**Kick-off: work-class underwater vehicle with two manipulator arms**

A rescue and salvage service needs a tethered, remotely operated vehicle to clear wreckage, fit lines and turn valves on the seabed. It flies the vehicle to whatever ship is available and maintains it on deck with hand tools. We expect to build six a year. This is a middle-priced product for its class: cost matters, but a lost dive costs the customer more.

**Work**
- Depth 1,500 m in sea water, with months of use between overhauls.
- Two arms of seven functions each, counting the jaw. Each arm lifts 113 kg at full reach, at least 1.5 m from its shoulder.
- Each jaw opens to at least 125 mm, grips with at least 3.5 kN, and takes the standard 19 mm T-handle.
- An arm must hold its load if power or telemetry fails.
- The pilot works by camera and must see both hands.
- The vehicle moves ahead, sideways and vertically with at least 2.5 kN of thrust in each direction, and it turns on the spot.
- It floats up slowly when power is lost.

**Handling**
- Arms apart, the body fits within 2.75 m long, 1.75 m wide and 2.3 m high. It stands on deck on its own base.
- Mass in air is at most 2.4 t.
- It is launched and recovered on its tether, with snatches of twice its weight. In the water the tether may lead up to 60° off vertical in any direction.
- It will knock against the ship's side.

**Given interfaces**
- The armoured tether is 32 mm across. Its end fitting has an eye 40 mm thick, bored for a 36 mm pin.
- The tether carries three-phase 2,400 V at 16 A, 1,200 V at 2.5 A, optical fibre and an earth core.

Processes, suppliers and layout are open.

The designer's answer:

**What the brief fixes**

At 1,500 m the sea presses with 152 bar. Anything holding air needs a thick wall, and anything filled with oil at sea pressure does not. The hardest arm case is 113 kg at full reach. The hardest structural case is a snatch on the tether: 2 × 2,060 kg × 9.81 = 40 kN.

**One pump for thrusters and arms**

Six electric thrusters would each need about 55 N·m at 1,200 rpm, or 6.9 kW, with six sets of drives protected from the sea. Geared electric arm joints would add a reducer, brake and sealed housing at every axis. I choose one oil-filled 45 kW motor driving a 115 L/min pump at 207 bar. It feeds six bought ducted thrusters and both arms.

The thrusters stand in pairs: two axial, two lateral and two vertical, the last in wells through the floats. At 1.6 kN each, a pair gives 3.2 kN. At full speed each takes 19 cm³ × 1,200 rpm = 22.8 L/min, so all six would need 137 L/min. The pump can run five flat out, and I accept that.

**A frame that floods, with foam on top**

The frame is welded from 6061 box section, tube and plate, with 19 mm floor and deck plates. Vents let it flood and drain, so trapped air does not upset the trim. Polyethylene skids carry it on deck, and rubber bumpers and fenders take most knocks.

For lift I compare foam with sealed aluminium tube. A 330 mm tube with a 19 mm wall displaces 87.8 kg of sea water per metre and weighs 50.3 kg, which leaves about 440 kg of lift per cubic metre, before its ends. Syntactic foam at 0.4 g/cm³ gives 625 kg and cannot flood through a failed seal. Most of the foam sits above the deck, largely under polyethylene shells, and the heavy machinery sits low, so the vehicle rights itself.

**Hanging from the tether**

Two lugs and two webs form a tower at mid-length, over beams between two keel plates that reach the floor. A single pin would let the tether swing one way only. A toggle with two crossed 36 mm pins allows 70° fore and aft and 70° sideways. In double shear, 40 kN puts 20 MPa on the 35.7 mm shank. Bending governs: in a straight pull, 20 kN × 32 mm gives about 140 MPa, against 725 MPa yield for 17-4PH stainless. A 60° sideways lead adds 40 kN × sin 60° = 35 kN along the lower pin, which bends the lugs. Pin, lugs and welds must be summed for that lead before release.

**Shoulder and elbow**

One cylinder per joint turns azimuth, shoulder and elbow. With the arm straight and 29.5° below level, the payload alone asks 113 × 9.81 × 1.67 m × cos 29.5° = 1.61 kN·m. I estimate 0.27 kN·m more for the arm's weight in water, so 1.88 kN·m in all.

The shoulder cylinder's lever has shrunk to 40.6 mm there. A 50 mm bore pushes with 40.6 kN and gives 1.65 kN·m, which fails. A 56 mm bore pushes with 51 kN and gives 2.07 kN·m. The elbow uses the same cylinder: its push gives at least 1.5 kN·m, and the payload asks 113 × 9.81 × 1.00 m = 1.11 kN·m. The azimuth carries no weight while the vehicle is level, so a 50 mm bore is enough: its weakest pull, 1.07 kN·m, bears a level, loaded arm's 2.4 kN·m or so, taken about the azimuth's axis 125 mm behind the shoulder's, up to a list of about 26°.

The barrels swing on trunnions in bushes of wound glass fibre with a PTFE lining. Half of 51 kN on 25 × 16 mm is 64 MPa, against 140 MPa allowed. The bushes need no grease.

**A slim wrist**

Pitch and yaw each have a 45 mm cylinder fixed in the link behind, pulling a ribbed link on a 48 mm crank. At the ends of pitch the lever falls to about 24 mm, which gives 0.79 kN·m. The payload takes 113 × 9.81 × 0.61 m = 0.68 kN·m of that before the hand's own weight. Because these barrels cannot swing, their rods run in resin-bonded fabric bands that bear the side thrust.

Roll is a frameless gerotor motor driving a hollow spindle on two taper roller bearings. It is rated 205 N·m and turns endlessly. A separate drain keeps the shaft seal near sea pressure.

**The jaw**

A 50 mm piston inside the spindle pulls two bell cranks. Its rated 31 kN gives 31/2 × 30.1/112 = 4.2 kN at each finger. Parallel links open the fingers to 144 mm. A vee across each finger clamps the 19 mm bar, and the handle's stem passes between the finger's two prongs.

**Cast links, turned pins**

The upper arm needs a closed, ribbed tube along its back to resist the azimuth's torque and hold the hoses. Milling from solid cannot hollow that shape in one piece, and welded plate would put seams at the loaded corners. I use investment castings in A356, with both faces of each fork milled in one set-up. At twelve of most links a year the wax tooling is a real cost. The foundry must supply temper T6, because the strength depends on it.

Pins, rods and most jaw parts are 17-4PH, bought in condition H1150 and cut as sold. Barrels are hard-anodised 6061. Frame plates are laser-cut.

**Dry vessels and oil-filled boxes**

Telemetry, converters and the arms' valve drivers need air, so they go in two 330 mm aluminium vessels. At the seal seat the wall is 17.1 mm and the hoop stress is 2 × 15.2 × 165.1² / (165.1² − 148²) = 155 MPa, against about 276 MPa yield. A 12.7 mm wall would see 205 MPa even in its plain bore. The junction box only joins wires, so it is filled with oil held 0.35 to 0.7 bar above the sea.

Each vessel has two eight-channel boards for one arm's 15 valve coils. Pilot checks in the valve packs trap the oil when power fails.

**Hoses and corrosion**

Fifteen 8 mm hoses serve each arm. All but the azimuth's two run through a slack loop behind the base's arch and round the shoulder pin. Nine go on through the upper arm's back and down the forearm. The large return hoses run in fourteen clamps, clear of the lateral jets.

The bushes insulate the arm links from each other, so each link has its own zinc. The wrist adapter, screwed to the knuckle, shares one. The frame carries four.

**Assembly and service**

Weld, drill and paint the frame. Fit the shut-off valves and the bow's lateral thruster, then the buried foam, machinery, vessels and junction box. Build each cylinder on its rod, stack the wrists and pin the arms together. Bolt on the arms and connect and bleed their hoses. Mast, floats and guards follow, and tank trimming comes last.

On deck, a pivot pin comes out after its keeper is unscrewed, and its M8 thread takes a puller. Shut-off valves isolate each arm's supply and return.

**Check against the brief**

- Depth: to be tested. The vessel tubes are sized for 152 bar.
- Payload: to be tested. Before friction, the shoulder has about 10% in hand at its low end, and pitch has less at its ends. Friction has to be added to both sums; if it takes the margin, they need larger bores.
- Functions: met, seven an arm: azimuth, shoulder, elbow, pitch, yaw, roll and jaw.
- Reach: met, about 1.67 m against 1.5 m.
- Jaw: met, with 144 mm against 125 mm, 4.2 kN against 3.5 kN, and the T-handle.
- Holding on power loss: not met in roll, to be tested in the other joints and the jaw. Under load the roll motor creeps through internal leakage. Roll needs a spring-applied brake that oil releases, and no pilot checks, since oil trapped in its lines would keep the brake off. The shoulder and pitch must be summed again with the brake's weight and length.
- View: to be tested. Two pan-and-tilt cameras face the work. A stowed arm blocks its camera's outboard view. At its stowed azimuth, an upper arm leaning back more than 5° (left) or 8° (right) past upright meets the pan unit; an 8 mm sleeve on the rod inside each shoulder cylinder ends the stroke at about 3°, where it would otherwise run on to 16°. An upright arm can still meet the camera when either turns, so the pilot must bring the arm forward first. This stays open until an interlock between the two is worked out.
- Thrust and turning: to be tested. Each pair gives 3.2 kN nominal, and reverse thrust may be lower. Each unit must still give 1.25 kN astern, which its supplier has yet to confirm. The axial pair, 450 mm each side of the middle, turns the vehicle.
- Slow ascent: to be trimmed in a tank. I estimate about 4 kg of lift. The thick side fenders weigh 2.7 kg more in water than 25 mm ones would, so the two foam blocks between the middle floats are 374 mm long; at 350 mm most of the lift would be gone. The roll brakes and the thicker arm bases will use it up, so foam must be added to match.
- Size: met, about 2.49 × 1.63 m and under 2.0 m high, within 2.75 × 1.75 × 2.3 m. It stands on its skids. The stowed hands hang ahead of the bumper.
- Mass: met on the planned 2,060 kg, against 2,400 kg. Weigh the first vehicle.
- Tether: to be tested. The end fitting's eye fits the toggle on its 36 mm pin, and the joints allow the 60° lead. Leading forward at that angle, a taut tether would pass lamps on top of the guard by only a few centimetres. They hang under the outer ends of its top tube instead, where they leave the scanning sonar's view ahead free. The sonar is then the nearest part, about 6 cm from the taut tether. A slack one can still touch it, so the winch must keep the tether taut at such a lead. The buyer hasn't agreed to that yet; failing it, the sonar needs a guard. The welded lift tower needs a proof load.
- Supply: met if the motor's efficiency times power factor reaches 45 / 66.5 = 0.68, to be asked of its maker. The 45 kW motor has √3 × 2,400 V × 16 A = 66.5 kVA to draw on, and lamps and converters take about 2.5 kW of the other line's 3 kVA.
- Knocks: not met at the stowed hands, to be tested elsewhere. The guard brackets stand 31 mm further out than the bumpers, so the hollow side fenders are 120 mm thick and stand 32 mm further out still; 25 mm ones would end 63 mm short of the brackets. A vehicle that leans in by more than about 4° still touches with its guard tubes first, whose strength in a knock isn't worked out yet. For the stowed hands, a pose behind the bumper or a bow guard has to be worked out.
- Months between overhauls: to be tested.
- Hand tools: not shown. A strip-down on deck has to be tried.
- Cost: not costed. Parts and wax tooling must be priced for six a year.

The arm base is the casting I trust least. With the shoulder stalled at the end of the azimuth's swing I estimate 145 MPa, against a yield of 165 to 200 MPa. It should be load-tested first. Before that it must be thickened, at some cost in mass: a lifting arm wants at least 1.5 against yield, so 165 / 1.5 = 110 MPa at most, and the base misses that. Where the metal can go, clear of the azimuth block's swing and of the hoses, has to be worked out.

The model below has neither the thicker arm base nor the roll brake, and both hold up its release. It also lacks the foam to match them and the protection for the stowed hands, which must be in before the first launch.

design.py (build123d, millimetres) builds the pieces and their assembly, and ends with product, the parts list, where each made piece names the folder of its shop programs. Its other words: bodies: what moves as one, the first standing still; joins: how the copies of a body hold; joints: a tree, each at 0 in the pose drawn; stops: copies that meet at the end of a range; loops: pins that close a linkage; cables: drawn only; order: each copy with the way it comes from, and how far; show: about six seconds of the product at work; yearly: how many are made in a year; spec: the ratings, loads, sizes and flows of such a product; drives: what moves each axis; tools: tool points with their payload; tolerances: datums, sizes and fits that matter, by piece. Part 1 of 7:

FILE: design.py
"""Work-class ROV with two seven-function hydraulic arms. The bow faces -y."""
from collections import defaultdict, namedtuple
from functools import cache
from math import asin, atan2, copysign, cos, degrees, hypot, radians, sin, sqrt, tan

from build123d import *


# ---------------------------------------------------------------- standard parts
PITCH = {3: 0.5, 4: 0.7, 5: 0.8, 6: 1, 8: 1.25, 10: 1.5, 12: 1.75, 16: 2}
CLEAR = {3: 3.4, 4: 4.5, 5: 5.5, 6: 6.6, 8: 9, 10: 11, 12: 13.5, 16: 17.5}
CAP_HEAD = {3: (5.5, 2.5), 4: (7, 3), 5: (8.5, 4), 6: (10, 5), 8: (13, 6), 10: (16, 8), 12: (18, 10)}  # diameter, key
BUTTON_HEAD = {6: (10.5, 3.3, 4), 8: (14, 4.4, 5)}  # diameter, height, key
HEX_HEAD = {10: (16, 6.4), 12: (18, 7.5), 16: (24, 10)}  # across flats, height
LOCK_NUT = {6: (10, 5.2, 7), 10: (16, 8.4, 11.4), 12: (18, 10.8, 14.4), 16: (24, 14.8, 19.6), 20: (30, 18, 24)}  # flats, hexagon, in all
WASHER = {6: (6.4, 12, 1.6), 8: (8.4, 16, 1.6), 10: (10.5, 20, 2), 12: (13, 24, 2.5), 16: (17, 30, 3)}
SLEEVES, SLEEVE_GRIP = {8: (8.4, 12), 12: (13, 18)}, 0.3  # bore and outside; they carry a screw's pull through rubber or tube
SINK = 2.24  # ISO 10642 head, in diameters
TIP_ROOM = 0.3  # a screw ends at least so far inside the plate that it is tapped through
FINE, PORT, PORT_PITCH, PORT_REACH = 1.5, 10, 1, 9.5  # fine pitch of glands and rods; M10x1 ports with a flat seat, ISO 9974-1
STUD_FLATS, STUD_SEAL, STUD_RECESS = 14, (8.4, 11.9, 1), 0.8  # ISO 9974-2 stud, with its ring of rubber in a recess under the hexagon
PLATE, HALF_PLATE, THIN_PLATE, SHEET = 19.05, 12.7, 9.53, 3.04
RUN, PRESS, EDGE = 0.05, 0.06, 0.5  # running clearance, interference, lead-in
PIN_FIT, BUSH_PLAY = 0.03, 0.08  # a pin sits close in its fork and runs in its bushes, which close by 0.04 when they are pressed in
ZINCS, ZINC_D, ZINC_STUD = {"Stud anode": 16, "Button anode": 6}, 20, (6, 8)  # their heights; the thread and length of their stud

# ---------------------------------------------------------------- frame
LENGTH, WIDTH = 2440, 1500
MIDSHIP = LENGTH / 2
TUBE, TUBE_WALL, BEAM_H, VENT, VENT_AT, POST_VENT_AT = 76.2, 6.35, 101.6, 12, 140, 13
RAIL_X, POST_X, FRAME_Y = 655, 255, 170
FRAME_W, FRAME_L = 2 * RAIL_X + TUBE, LENGTH - 2 * FRAME_Y
SKID_L, SKID_AFT, SKID_T, SKID_SEAT, SKID_SCREWS = 1880, 110, 15, (17, 8), (-820, -410, 0, 410, 820)
BOW_CUT, CORNER_PLATE = 30, (222, 28)  # the bow's lower corners are cut back at this angle; the length of the plate that closes each, and how far aft of the mitres' tips its middle lies
FLOOR = SKID_T + BEAM_H + PLATE
DECK = 1110
CEILING = DECK - PLATE
POST_ROWS, SIDE_POST_ROWS = (520, 1920), (520, 1440, 2180)
BOW_POST = (240, 650)  # these stand aft of the circles that the cameras sweep
POST_L, TOP_RAIL_L = CEILING - TUBE - FLOOR, 2000
FLOOR_WINDOWS = [(0, 1440, 300, 280), (0, 2000, 300, 400), (420, 2080, 320, 200), *[(s * x, *rest) for s in (-1, 1) for x, *rest in ((450, 872, 300, 200), (425, 1240, 350, 400), (455, 1710, 190, 320))]]
DECK_WINDOWS = [(20, 612, 40, 60), (0, 1480, 120, 120), *[(s * x, *rest) for s in (-1, 1) for x, *rest in ((460, 930, 240, 160), (430, 1790, 280, 140), (420, 2260, 300, 160))]]
KEEL_W, KEEL_WINDOW, KEEL_WINDOW_Z = 340, (200, 380), 290  # plates that lead the lift into the floor
LUG_W, LUG_H, LUG_R, LUG_GAP = 320, 555, 60, 84.4  # the pin lies above the floats, and draws out sideways
LIFT_WEB_L, LIFT_WEB_Y, LIFT_BEAM_Y, LIFT_BEAM_H = 420, 68, 125, 80  # two webs box the lugs into a tower, which stands over two beams between the keel plates
TOGGLE_W, TOGGLE_RISE, TOGGLE_GAP, TETHER_EYE, TETHER_LEAD = 80, 90, 44.4, (40, 84), 70  # the toggle's two pins lie crosswise, so that the tether may lead any way
LIFT_PIN, LIFT_PLAY, LIFT_HEAD, LIFT_THREAD, LIFT_BUSH, LIFT_WASHER = 36, 0.3, (50, 8), (20, 32), (44, 50, 19), (22, 60, 4)
BUMPER_H, BUMPER_T, BUMPER_R, BUMPER_END = 105, 25, 220, 320
BUMPER_STEP, BUMPER_ROWS = 150, (30, 78)
DECK_EDGE = BUMPER_T + THIN_PLATE
FENDER_L, FENDER_H, FENDER_SCREWS = 1700, 70, (-780, -390, 0, 390, 780)
FENDER_T, FENDER_SEAT, FENDER_HOLLOW = 120, 26, [(0, 55, 18), (0, 85, 18)]  # thick enough to stand out past the guard brackets; the screws lie deep in them
GUARD_X, GUARD_Y, GUARD_TOP, GUARD_R, GUARD_WALL, GUARD_GAP = 735, 290, 1900, 230, 4.76, 10
GUARD_BOLTS, GUARD_PLATE_W, GUARD_PLATE_H = (205, 290), 88, 315
GUSSET_X, GUSSET_L = 704, 190
LAMP_BAR_L, LAMP_BAR_BOLTS, LAMP_X = 1000, (50, 378), (-450, -306, 306, 450)
LAMP_AXIS, LAMP_DIP, WORK_LAMP_AT, WORK_LAMP_DIP = 62, 25, (170, 132), 35  # four lamps light the way ahead, and two behind the bumper the jaws
CROSSBAR_X, CROSSBAR_L, CROSSBAR_Y, CROSSBAR_Z, CROSSBAR_T = -150, 860, 84, 108, 25.4
CROSSBAR_BOLTS, CROSSBAR_ROWS, CROSSBAR_STAY_Z = (-410, 410), (-19, 19), 30
ROLLER_X, ROLLER_RISE, ROLLER_D, ROLLER_L, ROLLER_WALL = -25, 18, 146.05, 244, 9.525
ROLLER_END_D, ROLLER_END_L, ROLLER_END_WALL, ROLLER_LAP, ROLLER_NECK, ROLLER_SCREW = 168, 84, 14, 12, 151, 20  # each end flares from its neck

# ---------------------------------------------------------------- floats
FLOAT_OUT, FLOAT_IN, FLOAT_IN_AFT, FLOAT_Y, FLOAT_STEP = 685, 215, 110, 45, 520
FLOAT_H, BAND_H, FLOAT_EDGE, FLOAT_CORNERS = 362, 93, 45, (170, 60, 50)
BOW_W, BOW_L = FLOAT_OUT - FLOAT_IN, FLOAT_STEP - FLOAT_Y
MID_W, MID_L, MID_X, WELL_R = FLOAT_OUT - FLOAT_IN_AFT, LENGTH - 2 * FLOAT_STEP - 4, (FLOAT_OUT + FLOAT_IN_AFT) / 2, 175
BOW_RODS, MID_RODS = [(-110, -170), (110, -170)], [(x, y) for x in (-150, 150) for y in (-430, 430)]
TIE_ROD, TIE_L, TIE_THREADS, TIE_HOLE, TIE_WASHER, TIE_WASHER_T = 16, 502, (22, 36), 20, 66, 6.35
SHELL, BAND_T, CORE_GAP, FOAM_DENSITY = 5, 4.76, 2, 0.4  # syntactic foam for 1500 m, in g/cm3
# Bare blocks between the floats, between the keel plates, behind the bumper and under the floor bring the vehicle to a slight lift in sea water
FOAM_BLOCKS = {"Channel core": (210, 374, BAND_H + FLOAT_H), "Stern core": (410, 470, BAND_H + FLOAT_H), "Upper keel core": (400, 410, 494), "Lower keel core": (400, 670, 455), "Belly core": (1220, 232, 100), "Bow core": (640, 260, 82)}
DECK_BLOCKS, BLOCK_RODS = [("Channel core", 838), ("Channel core", 1733), ("Stern core", 2160)], [(0, -100), (0, 100)]
BOW_CORE_Y, BOW_CORE_BOLTS = 346, [(-180, 0), (180, 0)]
KEEL_CORE_Y, KEEL_INSERTS, BELLY_Y, BELLY_INSERTS = (1210, 1045), [[(x, s * y) for x in (-85, 85) for s in (-1, 1)] for y in (170, 230)], (364, 680, 950, 1560), [(-225, -30), (225, -30)]

# ---------------------------------------------------------------- mast
MAST_X, MAST_Y, MAST_GAP, MAST_L, MAST_H, MAST_SHELF = -22, 110, 190, 370, 345, 105
MAST_FOOT_W, MAST_FOOT_X, MAST_STRUT_X, MAST_STRUT_W = 290, -30, -168, 60
MAST_BOLTS = [(x, y) for x in (-60, 60) for y in (40, 130)]
MAST_TIE_Z, MAST_TIE_H, MAST_RAIL_Z, MAST_RAIL_H, SHELF_L = 35, 48, 100, 22, 200
BRACE_Y, BRACE_W, BRACE_H, BRACE_FOOT = 265, 110, 220, 26
SONAR_D, SONAR_L, SONAR_Y, SONAR_Z, SONAR_BOLTS, SONAR_W = 172, 200, -60, 250, [(40, -22), (40, 22)], MAST_GAP - 2 * WASHER[8][2]  # washers, picked to suit, fill the gap to the mast
BEACON_AT, BEACON_D, BEACON_H, BEACON_HEAD = (-18, 245), 140, 335, (116, 86)
SONAR_CAP, SONAR_CAP_T, SONAR_PLUG_L, SONAR_CAP_SCREWS, SONAR_PLUGS, SONAR_PLUG_STUD = (158, 4), 20, 40, (68, (10, 50, 90, 130, 170)), [(-18, 14), (18, 14)], (12, 10)
SONAR_PLATE, SONAR_PLATE_BOLTS, SONAR_BAR, SONAR_SPACER, WIDE_WASHER = [(116, -104, 6), (106, -56, 30), (74, -10, 12)], [(62, -30), (90, -84)], (240, 36), (8.4, 20), (8.4, 24, 2)
TRANSDUCER_FOOT, TRANSDUCER_Z, TRANSDUCER = (88, 52, 6, 6), -62, (44, 40, 54)
SCANNER_AT, SCANNER_D, SCANNER_BOLTS, SCANNER_Z, SCANNER_PCD = (72, 320), 92, (270, 320), 486, 66
SCANNER_POSTS, SCANNER_POST_X = (-34, 34), (122, 138)  # two posts, side by side, carry its seat
STRUT_TIES, STRUT_TIE_H = (77, 325), 36
TAG_LINE, TAG_TURNS, TAG_R = 10, 3, 16  # a hank of line is wound on the lower tie
GAUGE_AT, GAUGE_D, GAUGE_H = (160, 160), 84, 82

# ---------------------------------------------------------------- electronics vessels, for 152 bar
VESSEL_X, VESSEL_Y, VESSEL_Z, VESSEL_D, VESSEL_BORE, VESSEL_L = 475, 685, 400, 330.2, 292.1, 380
SEAT_D, SEAT_L, SPIGOT_L, DOME_BORE, DOME_DEPTH, LID_T = 296, 46, 44, 258, 76, 32
VESSEL_RING, VESSEL_SCREWS, VESSEL_SCREW_AT, LID_PCD = (288, 5), 6, 14, 313
TEST_BORE, TEST_PORT_L = 25, 25
VESSEL_MOUTH, VESSEL_RAMP, JACKS = 299, (21, 27), 3  # the seal passes the screw holes untouched, and three screws jack the lid out
SADDLE_ROWS, SADDLE_W, SADDLE_DROP, STRAP_W, STRAP_SCREW_X, LINER_T, LINER_SEAT, LINER_TAIL = (55, 320), 400, 30, 30, 183, 3, 2.5, 20
TRAY_W, TRAY_L, TRAY_T, TRAY_BEND, TRAY_LIP, TRAY_DROP, TRAY_SCREWS, TRAY_ROWS = 240, 276, 6.35, 8, 56, 10, (-100, 100), (19, 45)
GUIDE_D, GUIDE_T, GUIDE_WINDOW = 291, 10, (120, 50, 20)  # the tray's far end rests in the tube on this disc
BOARD_W, BOARD_L, BOARD_T, BOARD_AT, STANDOFF_L = 100, 160, 1.6, [(-58, 150), (58, 150)], 14
BOARD_PLUGS = [(-27, 70), (25, 70), (0, -70)]  # 24 V, bus, coils
BOARD_HOLES = [(x, y) for x in (-45, 45) for y in (-75, 75)]
MODULE_SIZE, MODULE_AT, MODULE_SCREWS = (150, 110, 60), (80, 205), (-60, 60)
LID_SOCKETS = [(-70, 70), (0, 90), (70, 70), (0, -100)]
JUNCTION_AT, JUNCTION_SIZE, JUNCTION_WALL, JUNCTION_LID_T = (10, 455), (300, 114, 70), 14, 6.35
JUNCTION_BAR, JUNCTION_FEET = (560, 90), (-110, 110)
JUNCTION_SCREWS = [(x, z) for x in (-143, -48, 48, 143) for z in (-50, 50)]
JUNCTION_TOP, JUNCTION_BOTTOM = (-80, -25, 22, 95), (-20, 60)
LID_PLUG, LID_STRIP, LID_STRIP_Z = (108, 18), (226, 18, 1.52), 35
SOCKET_THREAD, SOCKET_REACH, SOCKET_D, SOCKET_L = 16, 13, 26, 90
TERMINALS, TERMINAL_EAR, TERMINAL_SCREWS, TERMINAL_Z, TERMINALS_Y = (172, 22, 32), 5, (-93, 93), 25, 44  # a strip in the junction box, and one on each tray
SPLICE_FOOT, SPLICE_SIZE, SPLICE_Z, SPLICE_PITCH = (56, 76, 10, 6), (56, 34, 46), 32, 13
SPLICES = [("Two-way splice", -150, 2, 0), ("Sensor splice", -5, 0, 4), ("Lamp splice", 55, 2, 2), ("Two-way splice", 150, 2, 0)]  # where each hangs under the top tie, and its branches fore and aft
BOND_LUG, LID_BOND, LID_EARTH, SADDLE_BOND = (1, 26), (90, -90), (0, 58), (0, 50)  # the lug's thickness and reach
RETURN_HOSE, HOSE_CLAMP, HOSE_CLAMP_SCREWS = 22, (50, 30, 36), (-17, 17)
KEEL_CLAMP_Y, KEEL_CLAMP_Z, CORE_CLAMPS, DECK_CLAMP_X, DECK_CLAMP_Y = (1360, 1080), (622, 682), [(-60, 750), (170, 790)], 588, (770, 1070, 1370, 1670)
CLAMP_SIZE, CLAMP_SCREWS, CLAMP_AT = (70, 64, 30), (-17, 17), (-228, 228)

# ---------------------------------------------------------------- bought units: foot length, width, thickness, screws
THRUSTER_FOOT, THRUSTER_AXIS, THRUSTER_FOOT_X, NOZZLE_D, NOZZLE_L, PROPELLER_D, MOTOR_D = (140, 176, 12, 10), 175, 200, 330, 130, 286, 110
POWER_FOOT, POWER_Y, POWER_D, POWER_AXIS = (400, 640, 20, 12), 1950, 320, 210
TRANSFORMER_FOOT, TRANSFORMER_AT, TRANSFORMER_H = (300, 440, 12, 10), (-455, 1710), 330
PACK_FOOT, PACK_AT, PACK_H = (260, 440, 12, 10), (455, 1710), 210
RESERVOIR_FOOT, RESERVOIR_Y, RESERVOIR_D, RESERVOIR_L, RESERVOIR_AXIS = (300, 300, 12, 10), 2190, 230, 440, 140
EARTH_AT, EARTH_BOSS, BIMETAL, EARTH_LUG_T, POTTING = (-262, 1800), (30, 30), (8.4, 18, 1), 2, 5
ARM_PACK_FOOT, ARM_PACK_AT, ARM_PACK_H = (116, 140, 10, 8), (132, 409), 220
FILTER_FOOT, FILTER_AT, FILTER_D, FILTER_L = (140, 70, 12, 8), [(-75, 612), (115, 612)], 93, 315
COMPENSATOR_FOOT, COMPENSATOR_AT, COMPENSATOR_D = (150, 100, 12, 8), [(-395, 700), (410, 700), (-480, 1540), (480, 1540)], 96
MOTOR_COMPENSATOR_FOOT, MOTOR_COMPENSATOR_AT, MOTOR_COMPENSATOR_D, COMPENSATOR_L = (190, 160, 12, 8), (-450, 2100), 150, 284
COMPENSATOR_GLASS, COMPENSATOR_RODS, COMPENSATOR_CAP, COMPENSATOR_SEAT = (116, 254), 40, 10, 4  # the clear barrel, through which the red oil shows, lies between these levels and four tie rods
VALVE_SIZE, VALVE_SCREWS, VALVE_TILT, VALVE_WAY, VALVE_SPINDLE = (62, 68, 36), [(21, 24), (-21, -24), (21, -24), (-21, 24)], 15, 26, (10, 12)
VALVES_AT = {"Long valve tube": (216, 190, 92), "Short valve tube": (284, 122, 24)}  # each arm's return and supply valve: its place on the stand, and the drop of its tube
VALVE_STAND = [(120, 0), (290, 0), (290, 55, 15), (326, 85, 15), (326, 170, 20), (274, 250, 40), (274, 362, 10), (182, 362, 10), (182, 240, 40), (120, 130, 30)]
VALVE_TUBE, VALVE_TUBE_WALL, VALVE_TUBE_R, VALVE_TUBE_LEAD, TUBE_GRIP, BAR_PAD = 9.525, 1.2, 20, 20, 14, (50.8, 44)  # the pads hold the junction bar ahead of the stands
FITTING_L, FITTING_STUD, TUBE_NUT, COUPLING_SEAT, COUPLING_FLATS, COUPLING_STUD = 16, (14, 10), 17, 10, 27, (10, 27)
DRAIN_X, DRAIN_BRACKET, DRAIN_FOOT, DRAIN_AXIS = -156, (84, 190, 720), (68, 28, 6, 6), 36  # the bracket's width, height and middle
Drain = namedtuple("Drain", "z head neck bowl length ports")  # where its foot is; the head's diameter and how far down it ends; the bowl's diameter and length; the angles of its ports
DRAIN_UNITS = {"Water separator": Drain(790, 58, 40, 52, 68, (-50, 5, 55)), "Drain filter": Drain(660, 66, 50, 56, 68, (45, 100))}
BOWL_THREAD = (16, 10)
PAN_FOOT, PAN_X, PAN_Y, PAN_D, TILT_DROP, TILT_HALF = (146, 146, 12, 8), 410, 335, 102, 305, 92
ANODE_FOOT, ANODE_AT = (60, 220, 5, 8), [(s * 655, y) for s in (-1, 1) for y in (1200, 1800)]
LATERAL_AT, AXIAL_AT, VERTICAL_Z = [(35, 830), (0, 1650)], (450, 2240), DECK  # propeller planes
GAUGE_FOOT, BEACON_FOOT, LAMP_FOOT = (130, 60, 6, 6), (150, 150, 8, 6), (108, 60, 6, 6)
PAN_POSE = {"left": 14, "right": 0}
PAN_SWING, PAN_PEG, PAN_GLAND = 150, (35, 8), 200  # the units turn so far each way from ahead, and the cameras are wired through them
PAN_RANGE = {name: (-PAN_SWING - pose, PAN_SWING - pose) for name, pose in PAN_POSE.items()}
CAMERA_LOOP = [(40, 150, 210), (135, 195, 280)]  # each camera's lead hangs in a loop behind its unit
FOOT_INSET, OUTPUT_T, OUTPUT_PCD = 14, 14, 70
CRADLE_REACH, CRADLE_SCREWS = 85, (-20, 20)
CAMERA_D, SPOT_D, SPOT_L, SPOT_AHEAD = 118, 82, 200, 90
CAMERA_BODY, CAMERA_AXIS, CAMERA_ENDS, CAMERA_PORT = 102, 65, (-60, 170), (56, 14)  # the low-light camera: its tail and nose from the tilt axis; its port's diameter and depth
COLLAR_W, COLLAR_H, COLLAR_X, COLLAR_SLIT, COLLAR_PINCH, COLLAR_SCREWS = 128, (-62, 80), (50, 108), (63.5, 66.5), (116, 64), (-45, 45)
ROOF_W, ROOF_SCREWS, ROOF_SHEET = 90, (14, 32), 6.35

# ---------------------------------------------------------------- arm: axes and pose
ARM_X, ARM_Y = 450, 225
SHOULDER = (125, 115)
UPPER_L, FORE_L, FORE_OFFSET, YAW_AT = 670, 390, -24, (150, 58)
TRUNNION, LEVER, AZIMUTH_LEVER = (277, 280), 84, 82  # from shoulder and elbow to their cylinders' trunnions, and from a joint to its rod pin
AZIMUTH_TRUNNION, SHOULDER_TRUNNION, ELBOW_TRUNNION, SHOULDER_LEVER, ELBOW_LEVER = (275, 190), 15.5, 2.5, -65.5, -28
LOWEST, FOLDED, BEND, SWING = -29.5, 45, 135, 60  # the shoulder and elbow bend from the first two; the azimuth swings each way
HIGHEST, STROKE_SLEEVE = 92, (50, 8)  # a sleeve on the shoulder cylinder's rod ends its stroke here, before the upper arm leans back into a pan unit
WRIST_RANGE = (-57, 63)  # pitch and yaw: the crank has the same lever at both ends
PITCH_SLOPE, YAW_SLOPE, CRANK, LINK_L, RAM_OFFSET, RAM_TAIL = 8, 20, 48, 290, 38, 68
Pose = namedtuple("Pose", "azimuth shoulder elbow pitch yaw clock roll")
POSES = {"left": Pose(-30, 90, 52, 40, 4, 240, 90), "right": Pose(9, 90, 47, 32, -3, 120, -6)}

# ---------------------------------------------------------------- arm: castings
FOOT_T, BASE_BOLTS = 21, [(-215, -128), (-215, 35)]
LEG_BOLTS, LEG_THREAD, SPANNER_WAY = [(x, s * 134) for x in (-58, -95) for s in (-1, 1)], 31, 34  # two bolts come up through the floor into the root of each leg
ARCH_X, ARCH_W, ARCH_H, ARCH_RIM, LUG_T = (-112, -40), 162, 255, 24, 20
ARCH_WAIST, ARCH_LEAN, ARCH_CORNERS, ARCH_BOW, ARCH_CROWN = 130, 16, (54, 40), 112, -100  # the leg on the cylinder's side leans in from its waist, the other is bowed, and their back tapers to the crown
HAUNCH_R, HAUNCH_BEVEL, LUG_BLEND, LUG_RISE = 45, 60, (50, 25), 8  # the haunches are bevelled where the azimuth block swings past
PORTAL_L, PORTAL_GAP, PORTAL_WALL, AZIMUTH_Z, FOOT_LUG_R, TOP_LUG_R = 72, 96, 18, 71, 48, 36
STOCK, LAND = 0.8, 46  # what the mill takes off a thrust face or seat, and the width that is cast up for it
HUB_R, HUB_CORE, WALL_X, WALL_Z, ROD_ROOM, BLOCK_BOSS_R = 27, 27, (30, 54), (27, 190), 15, 38
HUB_WEB, BRIDGE = 22, [(98, 31, 8), (100, 49, 3), (60, 49, 6), (60, 67, 6), (100, 67, 3), (100, 76, 4), (78, 96, 10)]  # they lead the shoulder lever's load into hub and fork
BLOCK_CHEEK = [(40, 37, 10), (82, 37, 10), (78, 70, -17), (*SHOULDER, BLOCK_BOSS_R), (70, 146, -38), (54, 184, 6), (36, 184, 6)]  # it sweeps down from the top into the shoulder's boss
BLOCK_SCOOPS, SCOOP = [[(10, 116, 6), (52, 112, 10), (26, 158, 4), (10, 158, 4)], [(52, 10, 8), (72, 10, 8), (54, 72, 6)]], (9, 7)  # their depth, and how far their sides flare
CHEEK, FORK, EYE_LUG, EYE_LUG_R = (50, 70), (72, 92), (8.5, 28), 22
BOSS_R, POCKET_DEPTH, UPPER_WEB, CAST_R, FORE_TAPER = 40, 7, (170, 596, 40, 50), 4, (124, 210)
SPINE_X, SPINE_TOP, SPINE_WALL, SPINE_CORNER, SPINE_RIBS = (188, 596), 94, 9, 23, range(292, 493, 50)  # the upper arm's ribbed back is a closed tube: it bears the azimuth's torque, and holds the hoses
SPINE_COLLAR, BULKHEADS = (50, 8, 20), [(170, 218, -13), (565, 596, 8)]  # at both ends these keep the tube square, and tie it to the cheeks
ZINC_PAD, ZINC_PAD_Y = (26, 26, 4, (118, 16)), CHEEK[1] + 2
FORE_RIB, FORE_SILL, ROOF_T = (92, 110), (160, -37, -22), 9  # they lead the elbow lever's load into the side walls
FORE_BACK, FORE_HOOD = [(204, 41, -30), (60, -48, 100), (4, 12, 36)], [(-12, 39), (16, 40, 30), (50, 28, 30)]  # the back runs on over the elbow's pin: its crown, and its underside
FORE_DISH, DISH_LEVELS, DISH_RIB = [(68, -30), (132, -26), (126, 6), (68, 30)], [(0, 14), (5, 27), (18, 38)], [(50, 0, 2.5), (140, -12, 2.5)]  # the dish: its corners' centres; heights over its floor, with their radii
FORE_CORE, FORE_NOSE = (150, 215, -20), (-34, 16)  # the neck is solid from there down to this level, out to the pitch pin, against the hand's twist
FORE_EYE = (46, -1, 34)  # the hoses pass the rib here
FORE_POCKET, FORE_EDGE = [(58, 20, 12), (90, -2, 10), (90, 26, 10)], 5
RAM_WALL, PRONG, WRIST_LUG, LINK_CHEEK = (36.05, 46.5), (14, 30), (32, 47), (49, 64)
TIP_R, WRIST_LUG_R, CRANK_R, LINK_TIP_R, WEB_T = 29, 28, 26, 24, 8
LINK_BACK, LINK_WALL, LINK_CORNER, LINK_RIBS, RIB = [(35, 56), (70, 64), (125, 63), (190, 55), (264, 42)], 6, 30, (78, 128, 178, 224), (5, 2.5)
LINK_SWEEP = [(66, 5, -90), (170, 6, -400), (245, -4, -60)], [(250, 18, -60), (170, 30, -400), (56, 38, -50)]  # the bar's lower and upper edge, where it arches from the crank's eye to the crosshead's; the lower keeps close to the line of the pins
LINK_EYE_R, LINK_EYE, LINK_BAR = 24, 67, (21, 62)  # the crosshead's eyes; the bar's middle height and outer face
LINK_KEEPER, NOTCH_X, HORN_GAP, HORN_END, HORN_TIP = 50, 52, 66, -330, (-286, -3)
SHROUD_KEEL, SHROUD_RIM, SHROUD_END, SHROUD_HALF, SHROUD_R = (-160, -48, 2), 6, -166, 45, 42  # the horn's shroud: where its keel begins, and the angle at which it rises
RING_D, RING_X, RING_BORE, RING_PCD = 108, (43, 67), 50, 78
WRIST_BEND, ADAPTER_HALF, ADAPTER_BORES = 22, 28, [(58, 3, 0), (70, 8, 22)]  # diameter, offset, and the level where it begins
HOSE, HOSE_END_L, NIPPLE_L, PORT_WINDOW, WEB_WINDOWS = 8, 18, 14, 22, (276, 356, 516)

# ---------------------------------------------------------------- arm: pins, bushes, cylinders
MAIN_PIN, CRANK_PIN, ROD_PIN, BUSH_FLANGE = 25, 20, 20, 1.8
MAIN_BUSH, WRIST_BUSH, TRUNNION_BUSH = (32, 40, 20), (24, 30, 15), 29  # seat, flange, length
BUSHES = {"Main bush": (MAIN_PIN, *MAIN_BUSH), "Nose bush": (MAIN_PIN, *MAIN_BUSH[:2], 16), "Wrist bush": (CRANK_PIN, *WRIST_BUSH), "Link bush": (CRANK_PIN, *WRIST_BUSH[:2], 18), "Lift bush": (LIFT_PIN, *LIFT_BUSH)}
KEEPER_HOLES, KEEPER_R, KEEPER_T, KEEPER_HEADS, TONGUE = (0, 18, 30), 8, 3, (10, 16), (12, 4)  # a tongue under the keeper lies in a slot across the pin's end
CAP_D, CAP_T, CAP_PCD, CAP_SCREWS, STUB_L = 66, 6, 50, 8, 35.5
STUB_SEAT, STUB_FLANGE, STUB_PCD, STUB_SUNK = 36, 70, 52, 1  # the lower stubs are bolted into the foot from below
ROD_PIN_HEAD, SPACER_D = (28, 4), 26
Ram = namedtuple("Ram", "name size bore rod thread tail floor nose gland flange piston length thick wide")
BIG = Ram("Large", "Large", 56, 28, 62, -59, -48, 165, 32, 6, 25, 219, 72, 72)  # stroke 156
SHORT = BIG._replace(name="Azimuth", size="Medium", bore=50, thread=56, gland=45, thick=66, wide=66)  # stroke 143
SMALL = Ram("Small", "Small", 45, 22, 52, 0, 12.5, 155, 33.5, 5, 25, 150, 60, 72)  # stroke 84
CYLINDERS = BIG, SHORT, SMALL
HEAD_W, HEAD_END, SOCKET_DEPTH, PORT_BOSS, BARREL_BEVEL = 98, 30, 16, (20, 4.5), (4, 105)  # the corners are turned off so deep and so far
TAIL_BEVEL = 9  # the tails of the shoulder's and the elbow's barrels swing past each other
MOUTH, RAMP = 3, 3.5  # the bore widens so much before the rod's port, so that the piston's seal never meets a hole
GLAND_THREAD, GLAND_SEALS, GLAND_LAND, WIPER_DEPTH, PISTON_SEAL, PISTON_BANDS, PISTON_STEP, PISTON_GAP = 13, (-21.5, -8), 25, 3.5, 14.5, (8, 21), 4, 0.2
ROD_SEALS, WIPER, SLIPPER, WEAR_BAND, SEAL_BITE = {BIG.rod: (4, 6), SMALL.rod: (3.75, 3.2)}, (4, 4), (5.5, 4.2), (1.5, 4), 0.25  # depth and width of grooves: U-cups (the small one slim, ISO 7425-2, so that it folds into place), ISO 6195, ISO 7425-1, ISO 10766
ROD_BAND, ROD_BAND_Z, SEA_CORD, SEA_SEAT = (1.5, 9.7), -20, 2, (0.4, 3)  # the rod runs on a wear band; an O-ring under the flange keeps the sea from the gland's thread
STEM_RING, STEM_SEAT, ROD_LEAD = (13.5, 1.5), (16.2, 3), (0.5, 2)  # the O-ring between rod and piston; the cone that leads the rod into its seals
RAM_BED, RAM_SCREWS, RAM_SCREW_OFFSET, RAM_DOWELS, RAM_DOWEL_OFFSET, DOWEL, DOWEL_DEPTH = 7, (40, 62), 20, (17, 85), 15, 16, 9.5  # the dowels bear the thrust
EYE_D, EYE_W, EYE_NECK, EYE_THREAD = 53, 16, 28.5, (20, 49.5)  # rod end SA 20, 78 from eye to tip
CROSSHEAD, CROSSHEAD_THREAD, CROSSHEAD_SEAT, CROSSHEAD_SCREW = (32, 94), (16, 26), 14, (35, 16, 14, 28, 5)  # screw: shoulder, thread, its length, head
PISTON_THREAD, CORD, GROOVE_W, GROOVE_DEPTH = 16, 3, 4, 2.45  # static O-rings, 90 Shore

# ---------------------------------------------------------------- arm: wrist and jaw
WRIST_D, MANIFOLD_T, MANIFOLD_L, WRIST_THREAD, MANIFOLD_PCD, GEROTOR_PCD, WRIST_PORT_PCD = 122, 16, 36, 110, 94, 68, 42
WRIST_PILOT, WRIST_SEAL_Z, WRIST_THREAD_Z, MOTOR_SEAT, MANIFOLD_GRIP = 112, 20.5, 27.5, 24, 23.5  # the manifold centres both the housing and the motor
GEROTOR, TANG, TANG_SHIFT = (80, 36), (14, 72.6, 10), 1.5  # the tang lies off centre, so that it enters one way only, and before the housing's thread bites
FEED, FEED_R, FEED_L, FEED_TUBE, FEED_RING, FEED_RINGS = 8, 31, 6.6, 14, (5.5, 1.5), (2.5, 11.5)  # floating tubes carry the jaw's oil from the tang to the spindle
SCREW_SEAT, SEAL_WASHERS, PORT_RING, NUT_D, NUT_L = 6.5, {6: (6.2, 10, 1), 8: (8.2, 14, 1)}, (6, 1.5), 96, 10  # bonded seals
WRIST_DOWEL, ADAPTER_DOWELS, MOTOR_DOWELS, JAW_DOWELS = (8, 16), (47, (60, 240)), (32, (180, 315)), (35, (0, 180))  # radius and angles; a pair centres each face, and bears its torque
BEARING, BEARING_Z, HOUSING_END, HOUSING_BORE, BLEED_Z, BLEED = (75, 105, 20), (78, 102), 135, 108.5, 62, 8  # taper roller bearings 32915, back to back
SPINDLE_Z, SPINDLE_FLANGE, SEAL_D, SEAL_Z, SEAL_L, JAW_BORE, JAW_BORE_DEPTH = (62, 146), (108, 10), 85, 124.5, 7, SHORT.bore, 64
RETAINING_RING = (101, 107.6, 1.5)
JAW_GLAND_L, JAW_GLAND_SEALS, JAW_ROD = 14, (5, 4.5), SMALL.rod
JAW_BASE, JAW_CHEEK, JAW_BOSS_R, JAW_SCREWS = (108, 10), (20.5, 30), 17, [(x, y) for x in (-45, 45) for y in (-9, 9)]
JAW_PIVOT, JAW_INNER_X, JAW_LINK_L, JAW_CRANK, JAW_OPEN, KNOB_R, NECK_R = (52, 45), 16, 112, 32, 40, 9, 3.5
JAW_LINK_T, JAW_CRANK_T, JAW_WEEP, JAW_BELLY = 40, 24, (5, 18, 19), (-7, 34, 12)
JAW_STRAP, JAW_STRAP_PLAY, JAW_SPACER_D, JAW_PLATE_R = (15, 10), 0.25, 30, 16  # the inner links are straps outside the cheeks: their width and their eyes' radius
JAW_GRIP, FINGER_GRIP, JAW_DOWEL_L, JAW_BOLT_FLANGE = 100, 80, 28, (24, 2)
YOKE_D, YOKE_CORE, YOKE_FLANGES, SHOE_X, SHOE_W, SHOE_H, SHOE_MOUTH = 63, 17, (11.5, 14), (-11, 8), JAW_LINK_T + 0.4, 24, (68, 10.2)  # each knob turns in a bronze shoe, which slides in the rod's yoke
JAW_PIN, FINGER_PIN, FINGER_T, FINGER_TIP_T, FINGER_L, FINGER_SLOT, LINER_WALL = 12, 8, 60, 46, 76, 16, 1
FINGER_BLOCK, FINGER_NOTCH = (11, -10, 23), 29  # the back, heel and shoulder of its clevis; the root of its two prongs
LINERS = {"Pivot liner": (JAW_PIN, 15), "Finger liner": (FINGER_PIN, 15), "Short liner": (FINGER_PIN, 8)}  # wrapped bushes, ISO 3547
T_BAR, T_BAR_Z, T_BAR_GRIP = 19, 42, 1.5  # ISO 13628-8 handle: the bar holds each finger so far from shut
PAYLOAD = 113


# ================================================================ sketch and hole helpers
Drilling = namedtuple("Drilling", "at d depth kind blind pitch sink", defaults=("drill", False, 0, 0))
Seat = namedtuple("Seat", "at shape")  # a face of a casting that is milled: its place, with z outward, and its outline there
HIGH = (Align.CENTER, Align.CENTER, Align.MAX)
X, Y, Z = Vector(1, 0, 0), Vector(0, 1, 0), Vector(0, 0, 1)


def polar(r, angle, centre=(0, 0)):
    return centre[0] + r * cos(radians(angle)), centre[1] + r * sin(radians(angle))


def facing(point, out, x=None):
    """A place on a face, with its z out of the material."""
    return Plane(origin=point, z_dir=out, x_dir=x).location


def way(place, direction=Z):
    return (place * Pos(direction)).position - place.position


def bolt_circle(place, pcd, count, start=0):
    return [place * Pos(*polar(pcd / 2, start + k * 360 / count)) for k in range(count)]


def tapped(at, d, depth, blind=True, pitch=0):
    return Drilling(at, d, depth, "tap", blind, pitch or PITCH[d])


def clear(at, d, depth, sunk=False):
    return Drilling(at, CLEAR[d], depth, sink=round(SINK * d + 0.1, 1) * sunk)


def pilot(hole):
    """Diameter and depth of the drill that goes before a tap, a reamer or a boring head."""
    d = {"tap": hole.d - hole.pitch, "ream": hole.d - (0.5 if hole.d > 13 else 0.2), "bore": hole.d - 0.5}.get(hole.kind, hole.d)
    return round(d + 0.01, 1), hole.depth + hole.blind * {"tap": 2 * hole.pitch, "ream": 1, "bore": 1}.get(hole.kind, 0)


def drill(holes):
    """Cuts the holes into the part being built."""
    sizes = defaultdict(list)
    for hole in holes:
        sizes[hole._replace(at=None)].append(hole.at)
    for hole, places in sizes.items():
        with Locations(*places):
            Cylinder(hole.d / 2, hole.depth, align=HIGH, mode=Mode.SUBTRACT)
            if pilot(hole)[1] > hole.depth:
                Cylinder(pilot(hole)[0] / 2, pilot(hole)[1], align=HIGH, mode=Mode.SUBTRACT)
            if hole.sink:
                Cone(hole.d / 2, hole.sink / 2, (hole.sink - hole.d) / 2, align=HIGH, mode=Mode.SUBTRACT)


def outline(*corners):
    """A polygon; a third number rounds that corner."""
    with BuildSketch() as sketch:
        Polygon(*[c[:2] for c in corners], align=None)
        for corner in corners:
            if corner[2:] and corner[2]:
                fillet(sketch.vertices().sort_by_distance(corner[:2])[0], corner[2])
    return sketch.sketch


def both_sides(*corners):
    """The corners and their mirror image about the sketch's v axis."""
    return [*corners, *[(-c[0], *c[1:]) for c in reversed(corners)]]


def pad(w, h, r=0, at=(0, 0)):
    return outline(*[(at[0] + i * w / 2, at[1] + j * h / 2, r) for i, j in ((-1, -1), (1, -1), (1, 1), (-1, 1))])


def disc(d, at=(0, 0), bore=0):
    with BuildSketch() as sketch, Locations(at):
        Circle(d / 2)
        if bore:
            Circle(bore / 2, mode=Mode.SUBTRACT)
    return sketch.sketch


def hexagon(flats):
    return outline(*[polar(flats / sqrt(3), 60 * k) for k in range(6)])


def belt(*wheels):
    """The outline that runs anticlockwise round circles (u, v, r). With r < 0 it is a corner, rounded by that much."""
    circles, runs = [(u, v, max(r, 0)) for u, v, r in wheels], []
    for (u, v, r), (u2, v2, r2) in zip(circles, circles[1:] + circles[:1]):
        heading = degrees(atan2(v2 - v, u2 - u) + asin((r - r2) / hypot(u2 - u, v2 - v)))
        runs.append((polar(r, heading - 90, (u, v)), polar(r2, heading - 90, (u2, v2)), polar(1, heading)))
    with BuildSketch() as sketch:
        with BuildLine():
            for (start, end, heading), (after, _, _) in zip(runs, runs[1:] + runs[:1]):
                Line(start, end)
                if hypot(after[0] - end[0], after[1] - end[1]) > 1e-6:
                    TangentArc(end, after, tangent=heading)
        make_face()
        for u, v, r in wheels:
            if r < 0:
                fillet(sketch.vertices().sort_by_distance((u, v))[0], -r)
    return sketch.sketch


def upward(sketch, z0, z1, mode=Mode.ADD):
    extrude(Plane.XY.offset(z0) * sketch, z1 - z0, dir=Z, mode=mode)


def across(sketch, y0, y1, mode=Mode.ADD, pair=False, middle=0):
    """Extrudes a sketch in x and z from y0 to y1, and on the other side of the middle too for a pair."""
    for a, b in [(y0, y1), (-y1, -y0)][:1 + pair]:
        extrude(Plane.XZ.offset(-a - middle) * sketch, b - a, dir=Y, mode=mode)


def scoop(wheels, face, depth, flare):
    """Cuts a hollow with sloping sides into the face at this y."""
    loft([Plane.XZ.offset(-y) * belt(*[(u, v, r + grow) for u, v, r in wheels]) for y, grow in ((face - copysign(depth, face), 0), (face, flare))], mode=Mode.SUBTRACT)


def along(sketch, x0, x1, mode=Mode.ADD):
    extrude(Plane.YZ.offset(x0) * sketch, x1 - x0, dir=X, mode=mode)


def turned(profile, mode=Mode.ADD, at=Location()):
    """Revolves corners (r, z) about z; a third number is the radius of an arc that ends there."""
    with BuildSketch() as sketch:
        with BuildLine():
            for a, b in zip(profile[-1:] + profile[:-1], profile):
                RadiusArc(a[:2], b[:2], b[2]) if b[2:] else Line(a[:2], b[:2])
        make_face()
    revolve(at * (Plane.XZ * sketch.sketch), Axis(at.position, way(at)), mode=mode)


def stepped(*steps, bore=0):
    """The profile of a stack of (diameter, z0, z1)."""
    return [(bore / 2, steps[0][1]), *[(d / 2, z) for d, *ends in steps for z in ends], (bore / 2, steps[-1][2])]


def groove(r, z, depth=GROOVE_DEPTH, width=GROOVE_W):
    """Four corners, in the order of rising z; a negative depth for a groove in a bore."""
    return [(r, z - width / 2), (r - depth, z - width / 2), (r - depth, z + width / 2), (r, z + width / 2)]


def edges_at(part, axis, *levels):
    """The outer edges of the flat faces that lie at these levels."""
    return [e for f in part.faces().filter_by(axis) for e in f.outer_wire().edges() if any(abs(f.center().dot(axis.direction) - v) < 1e-3 for v in levels)]


# ================================================================ arm castings: x along the link, y along its pins
AZIMUTH_PIVOT = polar(*AZIMUTH_TRUNNION)
AZIMUTH_PIN, SHOULDER_PIN, ELBOW_PIN = (0, -AZIMUTH_LEVER), polar(LEVER, SHOULDER_LEVER, SHOULDER), polar(LEVER, ELBOW_LEVER)
TRUNNIONS = [polar(TRUNNION[0], -SHOULDER_TRUNNION), polar(TRUNNION[1], 180 + ELBOW_TRUNNION, (UPPER_L, 0))]
PORTAL_TOP = AZIMUTH_Z + CHEEK[1]
HUB_Z = (FOOT_T + 2, ARCH_H - LUG_T - 2)
HUB_ENDS = [facing((0, 0, z), out) for z, out in zip(HUB_Z, (-Z, Z))]
PITCH_RAM = Pos(FORE_L, FORE_OFFSET, 0) * Rot(0, PITCH_SLOPE, 0)  # in the forearm: x along the cylinder, z toward the link
YAW_RAM = Pos(*YAW_AT) * Rot(0, 0, -YAW_SLOPE) * Rot(-90, 0, 0)  # the same in the yaw body
RING = Rot(0, -YAW_SLOPE, 0) * Pos(RING_X[1], 0, 0) * Rot(0, 90, 0)  # the knuckle's flange face
ADAPTER_TOP = Pos(0, 0, ADAPTER_HALF) * Rot(0, WRIST_BEND, 0) * Pos(0, 0, ADAPTER_HALF)
BASE_CAPS = [Pos(0, 0, ARCH_H + LUG_RISE), Pos(*AZIMUTH_PIVOT, PORTAL_TOP)]
BASE_STUBS = [facing((*p, 0), -Z) for p in ((0, 0), AZIMUTH_PIVOT)]


def side(point, y, turn=0):
    """A place on the face at y of a link, its x turned from the link's x toward z."""
    return facing((point[0], y, point[1]), Y * y, (cos(radians(turn)), 0, sin(radians(turn))))


def cap_holes(place):
    return [tapped(at, 6, 13) for at in bolt_circle(place, CAP_PCD, CAP_SCREWS, 22.5)]


def keeper_holes(place, depth, blind=False):
    return [tapped(place * Pos(x, 0), 6, depth, blind) for x in KEEPER_HOLES[1:]]


def dowel_holes(face, pair, tight, turn=Location()):
    """Half of each dowel is pressed into one piece, and the other half slides into the next."""
    (d, length), (r, angles) = WRIST_DOWEL, pair
    return [Drilling(face * Pos(*polar(r, a)) * turn, d + (-PRESS / 2 if tight else PIN_FIT), length / 2 + EDGE * (not tight), "ream", True) for a in angles]


def ram_wall_places(frame, row, offset):
    return [frame * side((-RAM_TAIL - z, RAM_OFFSET - offset), s * RAM_WALL[1]) for s in (-1, 1) for z in row]


def ram_wall_holes(frame):
    wall = RAM_WALL[1] - RAM_WALL[0]
    return [*[clear(at, 8, wall, True) for at in ram_wall_places(frame, RAM_SCREWS, RAM_SCREW_OFFSET)], *[Drilling(at, DOWEL, wall, "ream") for at in ram_wall_places(frame, RAM_DOWELS, RAM_DOWEL_OFFSET)]]


def ram_ports(ram):
    return ram.floor + PORT / 2, ram.nose - GLAND_LAND - PORT / 2 - EDGE


def ram_port_windows(frame):
    return [frame * Pos(-RAM_TAIL - z, 0, RAM_OFFSET - SMALL.thick / 2) for z in ram_ports(SMALL)]


CAP_PLACES = [side(t, s * CHEEK[1]) for t in TRUNNIONS for s in (-1, 1)]
SHOULDER_KEEPER, ELBOW_KEEPER = side(SHOULDER, -FORK[1], 245), side((0, 0), -FORK[1], 10)
PITCH_KEEPER, YAW_KEEPER = side((0, 0), -WRIST_LUG[1]), side((0, 0), -WRIST_LUG[1], YAW_SLOPE)
CRANK_KEEPER = side((0, 0), LINK_CHEEK[1], LINK_KEEPER)
RING_SCREWS = bolt_circle(RING * Pos(0, 0, RING_X[0] - RING_X[1]) * Rot(180, 0, 0), RING_PCD, 12)
RING_SCREWS = [RING_SCREWS[k] for k in (11, 0, 1, 5, 6, 7)]  # those that the cheeks leave free
HOLES = defaultdict(list)
HOLES["Arm base"] = [
    *[clear(Pos(*p, FOOT_T), 16, FOOT_T) for p in BASE_BOLTS], *[tapped(facing((*p, 0), -Z), 16, LEG_THREAD) for p in LEG_BOLTS], *[h for at in BASE_CAPS for h in cap_holes(at)],
    *[Drilling(at, MAIN_PIN, t, "ream") for at, t in zip(BASE_CAPS, (LUG_T + LUG_RISE, LUG_T))],
    *[h for at in BASE_STUBS for h in (Drilling(at, STUB_SEAT, FOOT_T, "bore"), Drilling(at, STUB_FLANGE + 1, CAP_T + STUB_SUNK, "flat"))],
    *[tapped(p, 6, FOOT_T - CAP_T - STUB_SUNK + STOCK, False) for at in BASE_STUBS for p in bolt_circle(at * Pos(0, 0, -CAP_T - STUB_SUNK), STUB_PCD, CAP_SCREWS, 22.5)]]
HOLES["Azimuth block"] = [
    *[Drilling(at, MAIN_BUSH[0], MAIN_BUSH[2] + 2, "bore", True) for at in HUB_ENDS],
    Drilling(facing((*AZIMUTH_PIN, AZIMUTH_Z - EYE_LUG[1]), -Z), ROD_PIN, 2 * EYE_LUG[1], "ream"),
    Drilling(SHOULDER_KEEPER, MAIN_PIN, 2 * FORK[1], "ream"), *keeper_holes(SHOULDER_KEEPER, 14, True),
    Drilling(side(SHOULDER_PIN, -EYE_LUG[1]), ROD_PIN, 2 * EYE_LUG[1], "ream")]
HOLES["Upper arm"] = [
    *[Drilling(side((x, 0), -CHEEK[1]), MAIN_BUSH[0], 2 * CHEEK[1], "bore") for x in (0, UPPER_L)],
    *[Drilling(side(t, -CHEEK[1]), MAIN_PIN, 2 * CHEEK[1], "ream") for t in TRUNNIONS], *[h for at in CAP_PLACES for h in cap_holes(at)]]
HOLES["Forearm"] = [
    Drilling(ELBOW_KEEPER, MAIN_PIN, 2 * FORK[1], "ream"), *keeper_holes(ELBOW_KEEPER, 14, True),
    Drilling(side(ELBOW_PIN, -EYE_LUG[1]), ROD_PIN, 2 * EYE_LUG[1], "ream"), Drilling(facing((FORE_RIB[0], *FORE_EYE[:2]), -X), FORE_EYE[2], FORE_RIB[1] - FORE_RIB[0] + 2),
    Drilling(PITCH_RAM * side((0, 0), -PRONG[1]), MAIN_BUSH[0], 2 * PRONG[1], "bore"),
    *ram_wall_holes(PITCH_RAM)]
HOLES["Yaw body"] = [
    Drilling(PITCH_KEEPER, MAIN_PIN, 2 * WRIST_LUG[1], "ream"), *keeper_holes(PITCH_KEEPER, 18),
    Drilling(side((0, CRANK), -WRIST_LUG[1]), WRIST_BUSH[0], 2 * WRIST_LUG[1], "ream"),
    Drilling(Pos(*YAW_AT, PRONG[1]), MAIN_BUSH[0], 2 * PRONG[1], "bore"),
    *ram_wall_holes(YAW_RAM)]

HOLES["Knuckle"] = [
    Drilling(YAW_KEEPER, MAIN_PIN, 2 * WRIST_LUG[1], "ream"), *keeper_holes(YAW_KEEPER, 15),
    Drilling(side((0, CRANK), -WRIST_LUG[1]), WRIST_BUSH[0], 2 * WRIST_LUG[1], "ream"),
    *[clear(at, 8, RING_X[1] - RING_X[0]) for at in RING_SCREWS]]
HOLES["Ribbed link"] = [
    Drilling(CRANK_KEEPER, CRANK_PIN, 2 * LINK_CHEEK[1], "ream"), *keeper_holes(CRANK_KEEPER, 15),
    Drilling(side((LINK_L, 0), LINK_EYE), WRIST_BUSH[0], 2 * LINK_EYE, "ream")]
HOLES["Wrist adapter"] = [
    *dowel_holes(ADAPTER_TOP, ADAPTER_DOWELS, True),
    *[tapped(at, 8, 13) for at in bolt_circle(Rot(180, 0, 0), RING_PCD, 12)],
    *[tapped(at, 6, 14) for at in bolt_circle(ADAPTER_TOP, MANIFOLD_PCD, 6, 30)]]
# The bushes insulate each link and each swinging barrel from the next, so each has a zinc of its own.
ZINC_AT = {"Arm base": facing((ARCH_X[1], -82, ARCH_H - ARCH_RIM / 2 - 2), X), "Azimuth block": Pos(WALL_X[0] + 15, -sum(FORK) / 2, WALL_Z[1]), "Upper arm": side(ZINC_PAD[3], -ZINC_PAD_Y), "Forearm": side((290, -8), FORE_OFFSET - RAM_WALL[1]),
           "Yaw body": YAW_RAM * side((-195, -1), -RAM_WALL[1] - RIB[1]), "Knuckle": side((27, -3), WRIST_LUG[1]), "Ribbed link": side((LINK_L / 2, LINK_BAR[0]), -LINK_BAR[1]),
           **{ram.name + " barrel": facing((-ram.thick / 2, HEAD_W / 2 - 11, 20), -X) for ram in (BIG, SHORT)}}
THIN_WALLS = {"Ribbed link": LINK_BAR[1] - LINK_CHEEK[0], "Yaw body": RAM_WALL[1] + RIB[1] - RAM_WALL[0] + STOCK}  # these are tapped through
for name, at in ZINC_AT.items():
    HOLES[name].append(tapped(at, ZINC_STUD[0], THIN_WALLS.get(name, ZINC_STUD[1] + 2), name not in THIN_WALLS))


def pair_of_seats(y, shape, frame=Location()):
    """The same outline in x and z on both sides of a link: faces that look outward, or, with a negative y, toward each other."""
    return [Seat(frame * facing((0, -y, 0), -Y, X), shape), Seat(frame * facing((0, y, 0), Y, X), mirror(shape, Plane.XZ))]


def field(x0, x1, z0=-80, z1=80):
    return outline((x0, z0), (x1, z0), (x1, z1), (x0, z1))


BED = field(HORN_END, 1 - RAM_TAIL + 8, RAM_BED)
CRANK_SEAT = WRIST_BUSH[1] / 2 + 1
SEATS = {  # both faces of each fork and each tongue are milled in one set-up, and are left unpainted
    "Arm base": [Seat(Pos(0, 0, FOOT_T), field(-HUB_R - 3, FOOT_LUG_R, -LAND / 2, LAND / 2)), Seat(facing((0, 0, ARCH_H - LUG_T), -Z, X), field(ARCH_X[1], TOP_LUG_R)), Seat(BASE_CAPS[0], field(ARCH_X[1], TOP_LUG_R))],
    "Azimuth block": [*[Seat(at, disc(2 * HUB_R + 2)) for at in HUB_ENDS], *pair_of_seats(-FORK[0], field(-LAND / 2, BOSS_R + 1, -LAND / 2, LAND / 2), Pos(SHOULDER[0], 0, SHOULDER[1]))],
    "Upper arm": [seat for d, at in ((LAND, (0, 0)), (LAND, (UPPER_L, 0)), *[(CAP_D + 2, t) for t in TRUNNIONS]) for seat in pair_of_seats(CHEEK[1], disc(d, at))],
    "Forearm": [*pair_of_seats(-FORK[0], field(-BOSS_R - 1, LAND / 2 - 2)), *pair_of_seats(PRONG[1], field(-LAND / 2, TIP_R + 1), Pos(FORE_L, FORE_OFFSET)), *pair_of_seats(-RAM_WALL[0], BED, PITCH_RAM)],
    "Yaw body": [*pair_of_seats(-WRIST_LUG[0], field(-WRIST_LUG_R - 1, LAND / 2 - 1, -LAND / 2, LAND / 2)), *pair_of_seats(WRIST_LUG[1], field(-CRANK_SEAT, CRANK_SEAT, 0)),
                 *pair_of_seats(PRONG[1], disc(LAND), YAW_RAM), *pair_of_seats(-RAM_WALL[0], BED, YAW_RAM)],
    "Knuckle": [*pair_of_seats(-WRIST_LUG[0], field(-WRIST_LUG_R - 1, RING_X[0]), Rot(0, -YAW_SLOPE, 0)), *pair_of_seats(WRIST_LUG[1], disc(2 * CRANK_SEAT, (0, CRANK))), Seat(RING, disc(RING_D + 2))],
    "Ribbed link": [seat for ends in ((-LINK_TIP_R - 1, CRANK_SEAT), (LINK_L - CRANK_SEAT, LINK_L + LINK_TIP_R)) for seat in pair_of_seats(-LINK_CHEEK[0], field(*ends))],
    "Wrist adapter": [Seat(Rot(180, 0, 0), disc(RING_D - 2)), Seat(ADAPTER_TOP, disc(WRIST_D - 2))]}
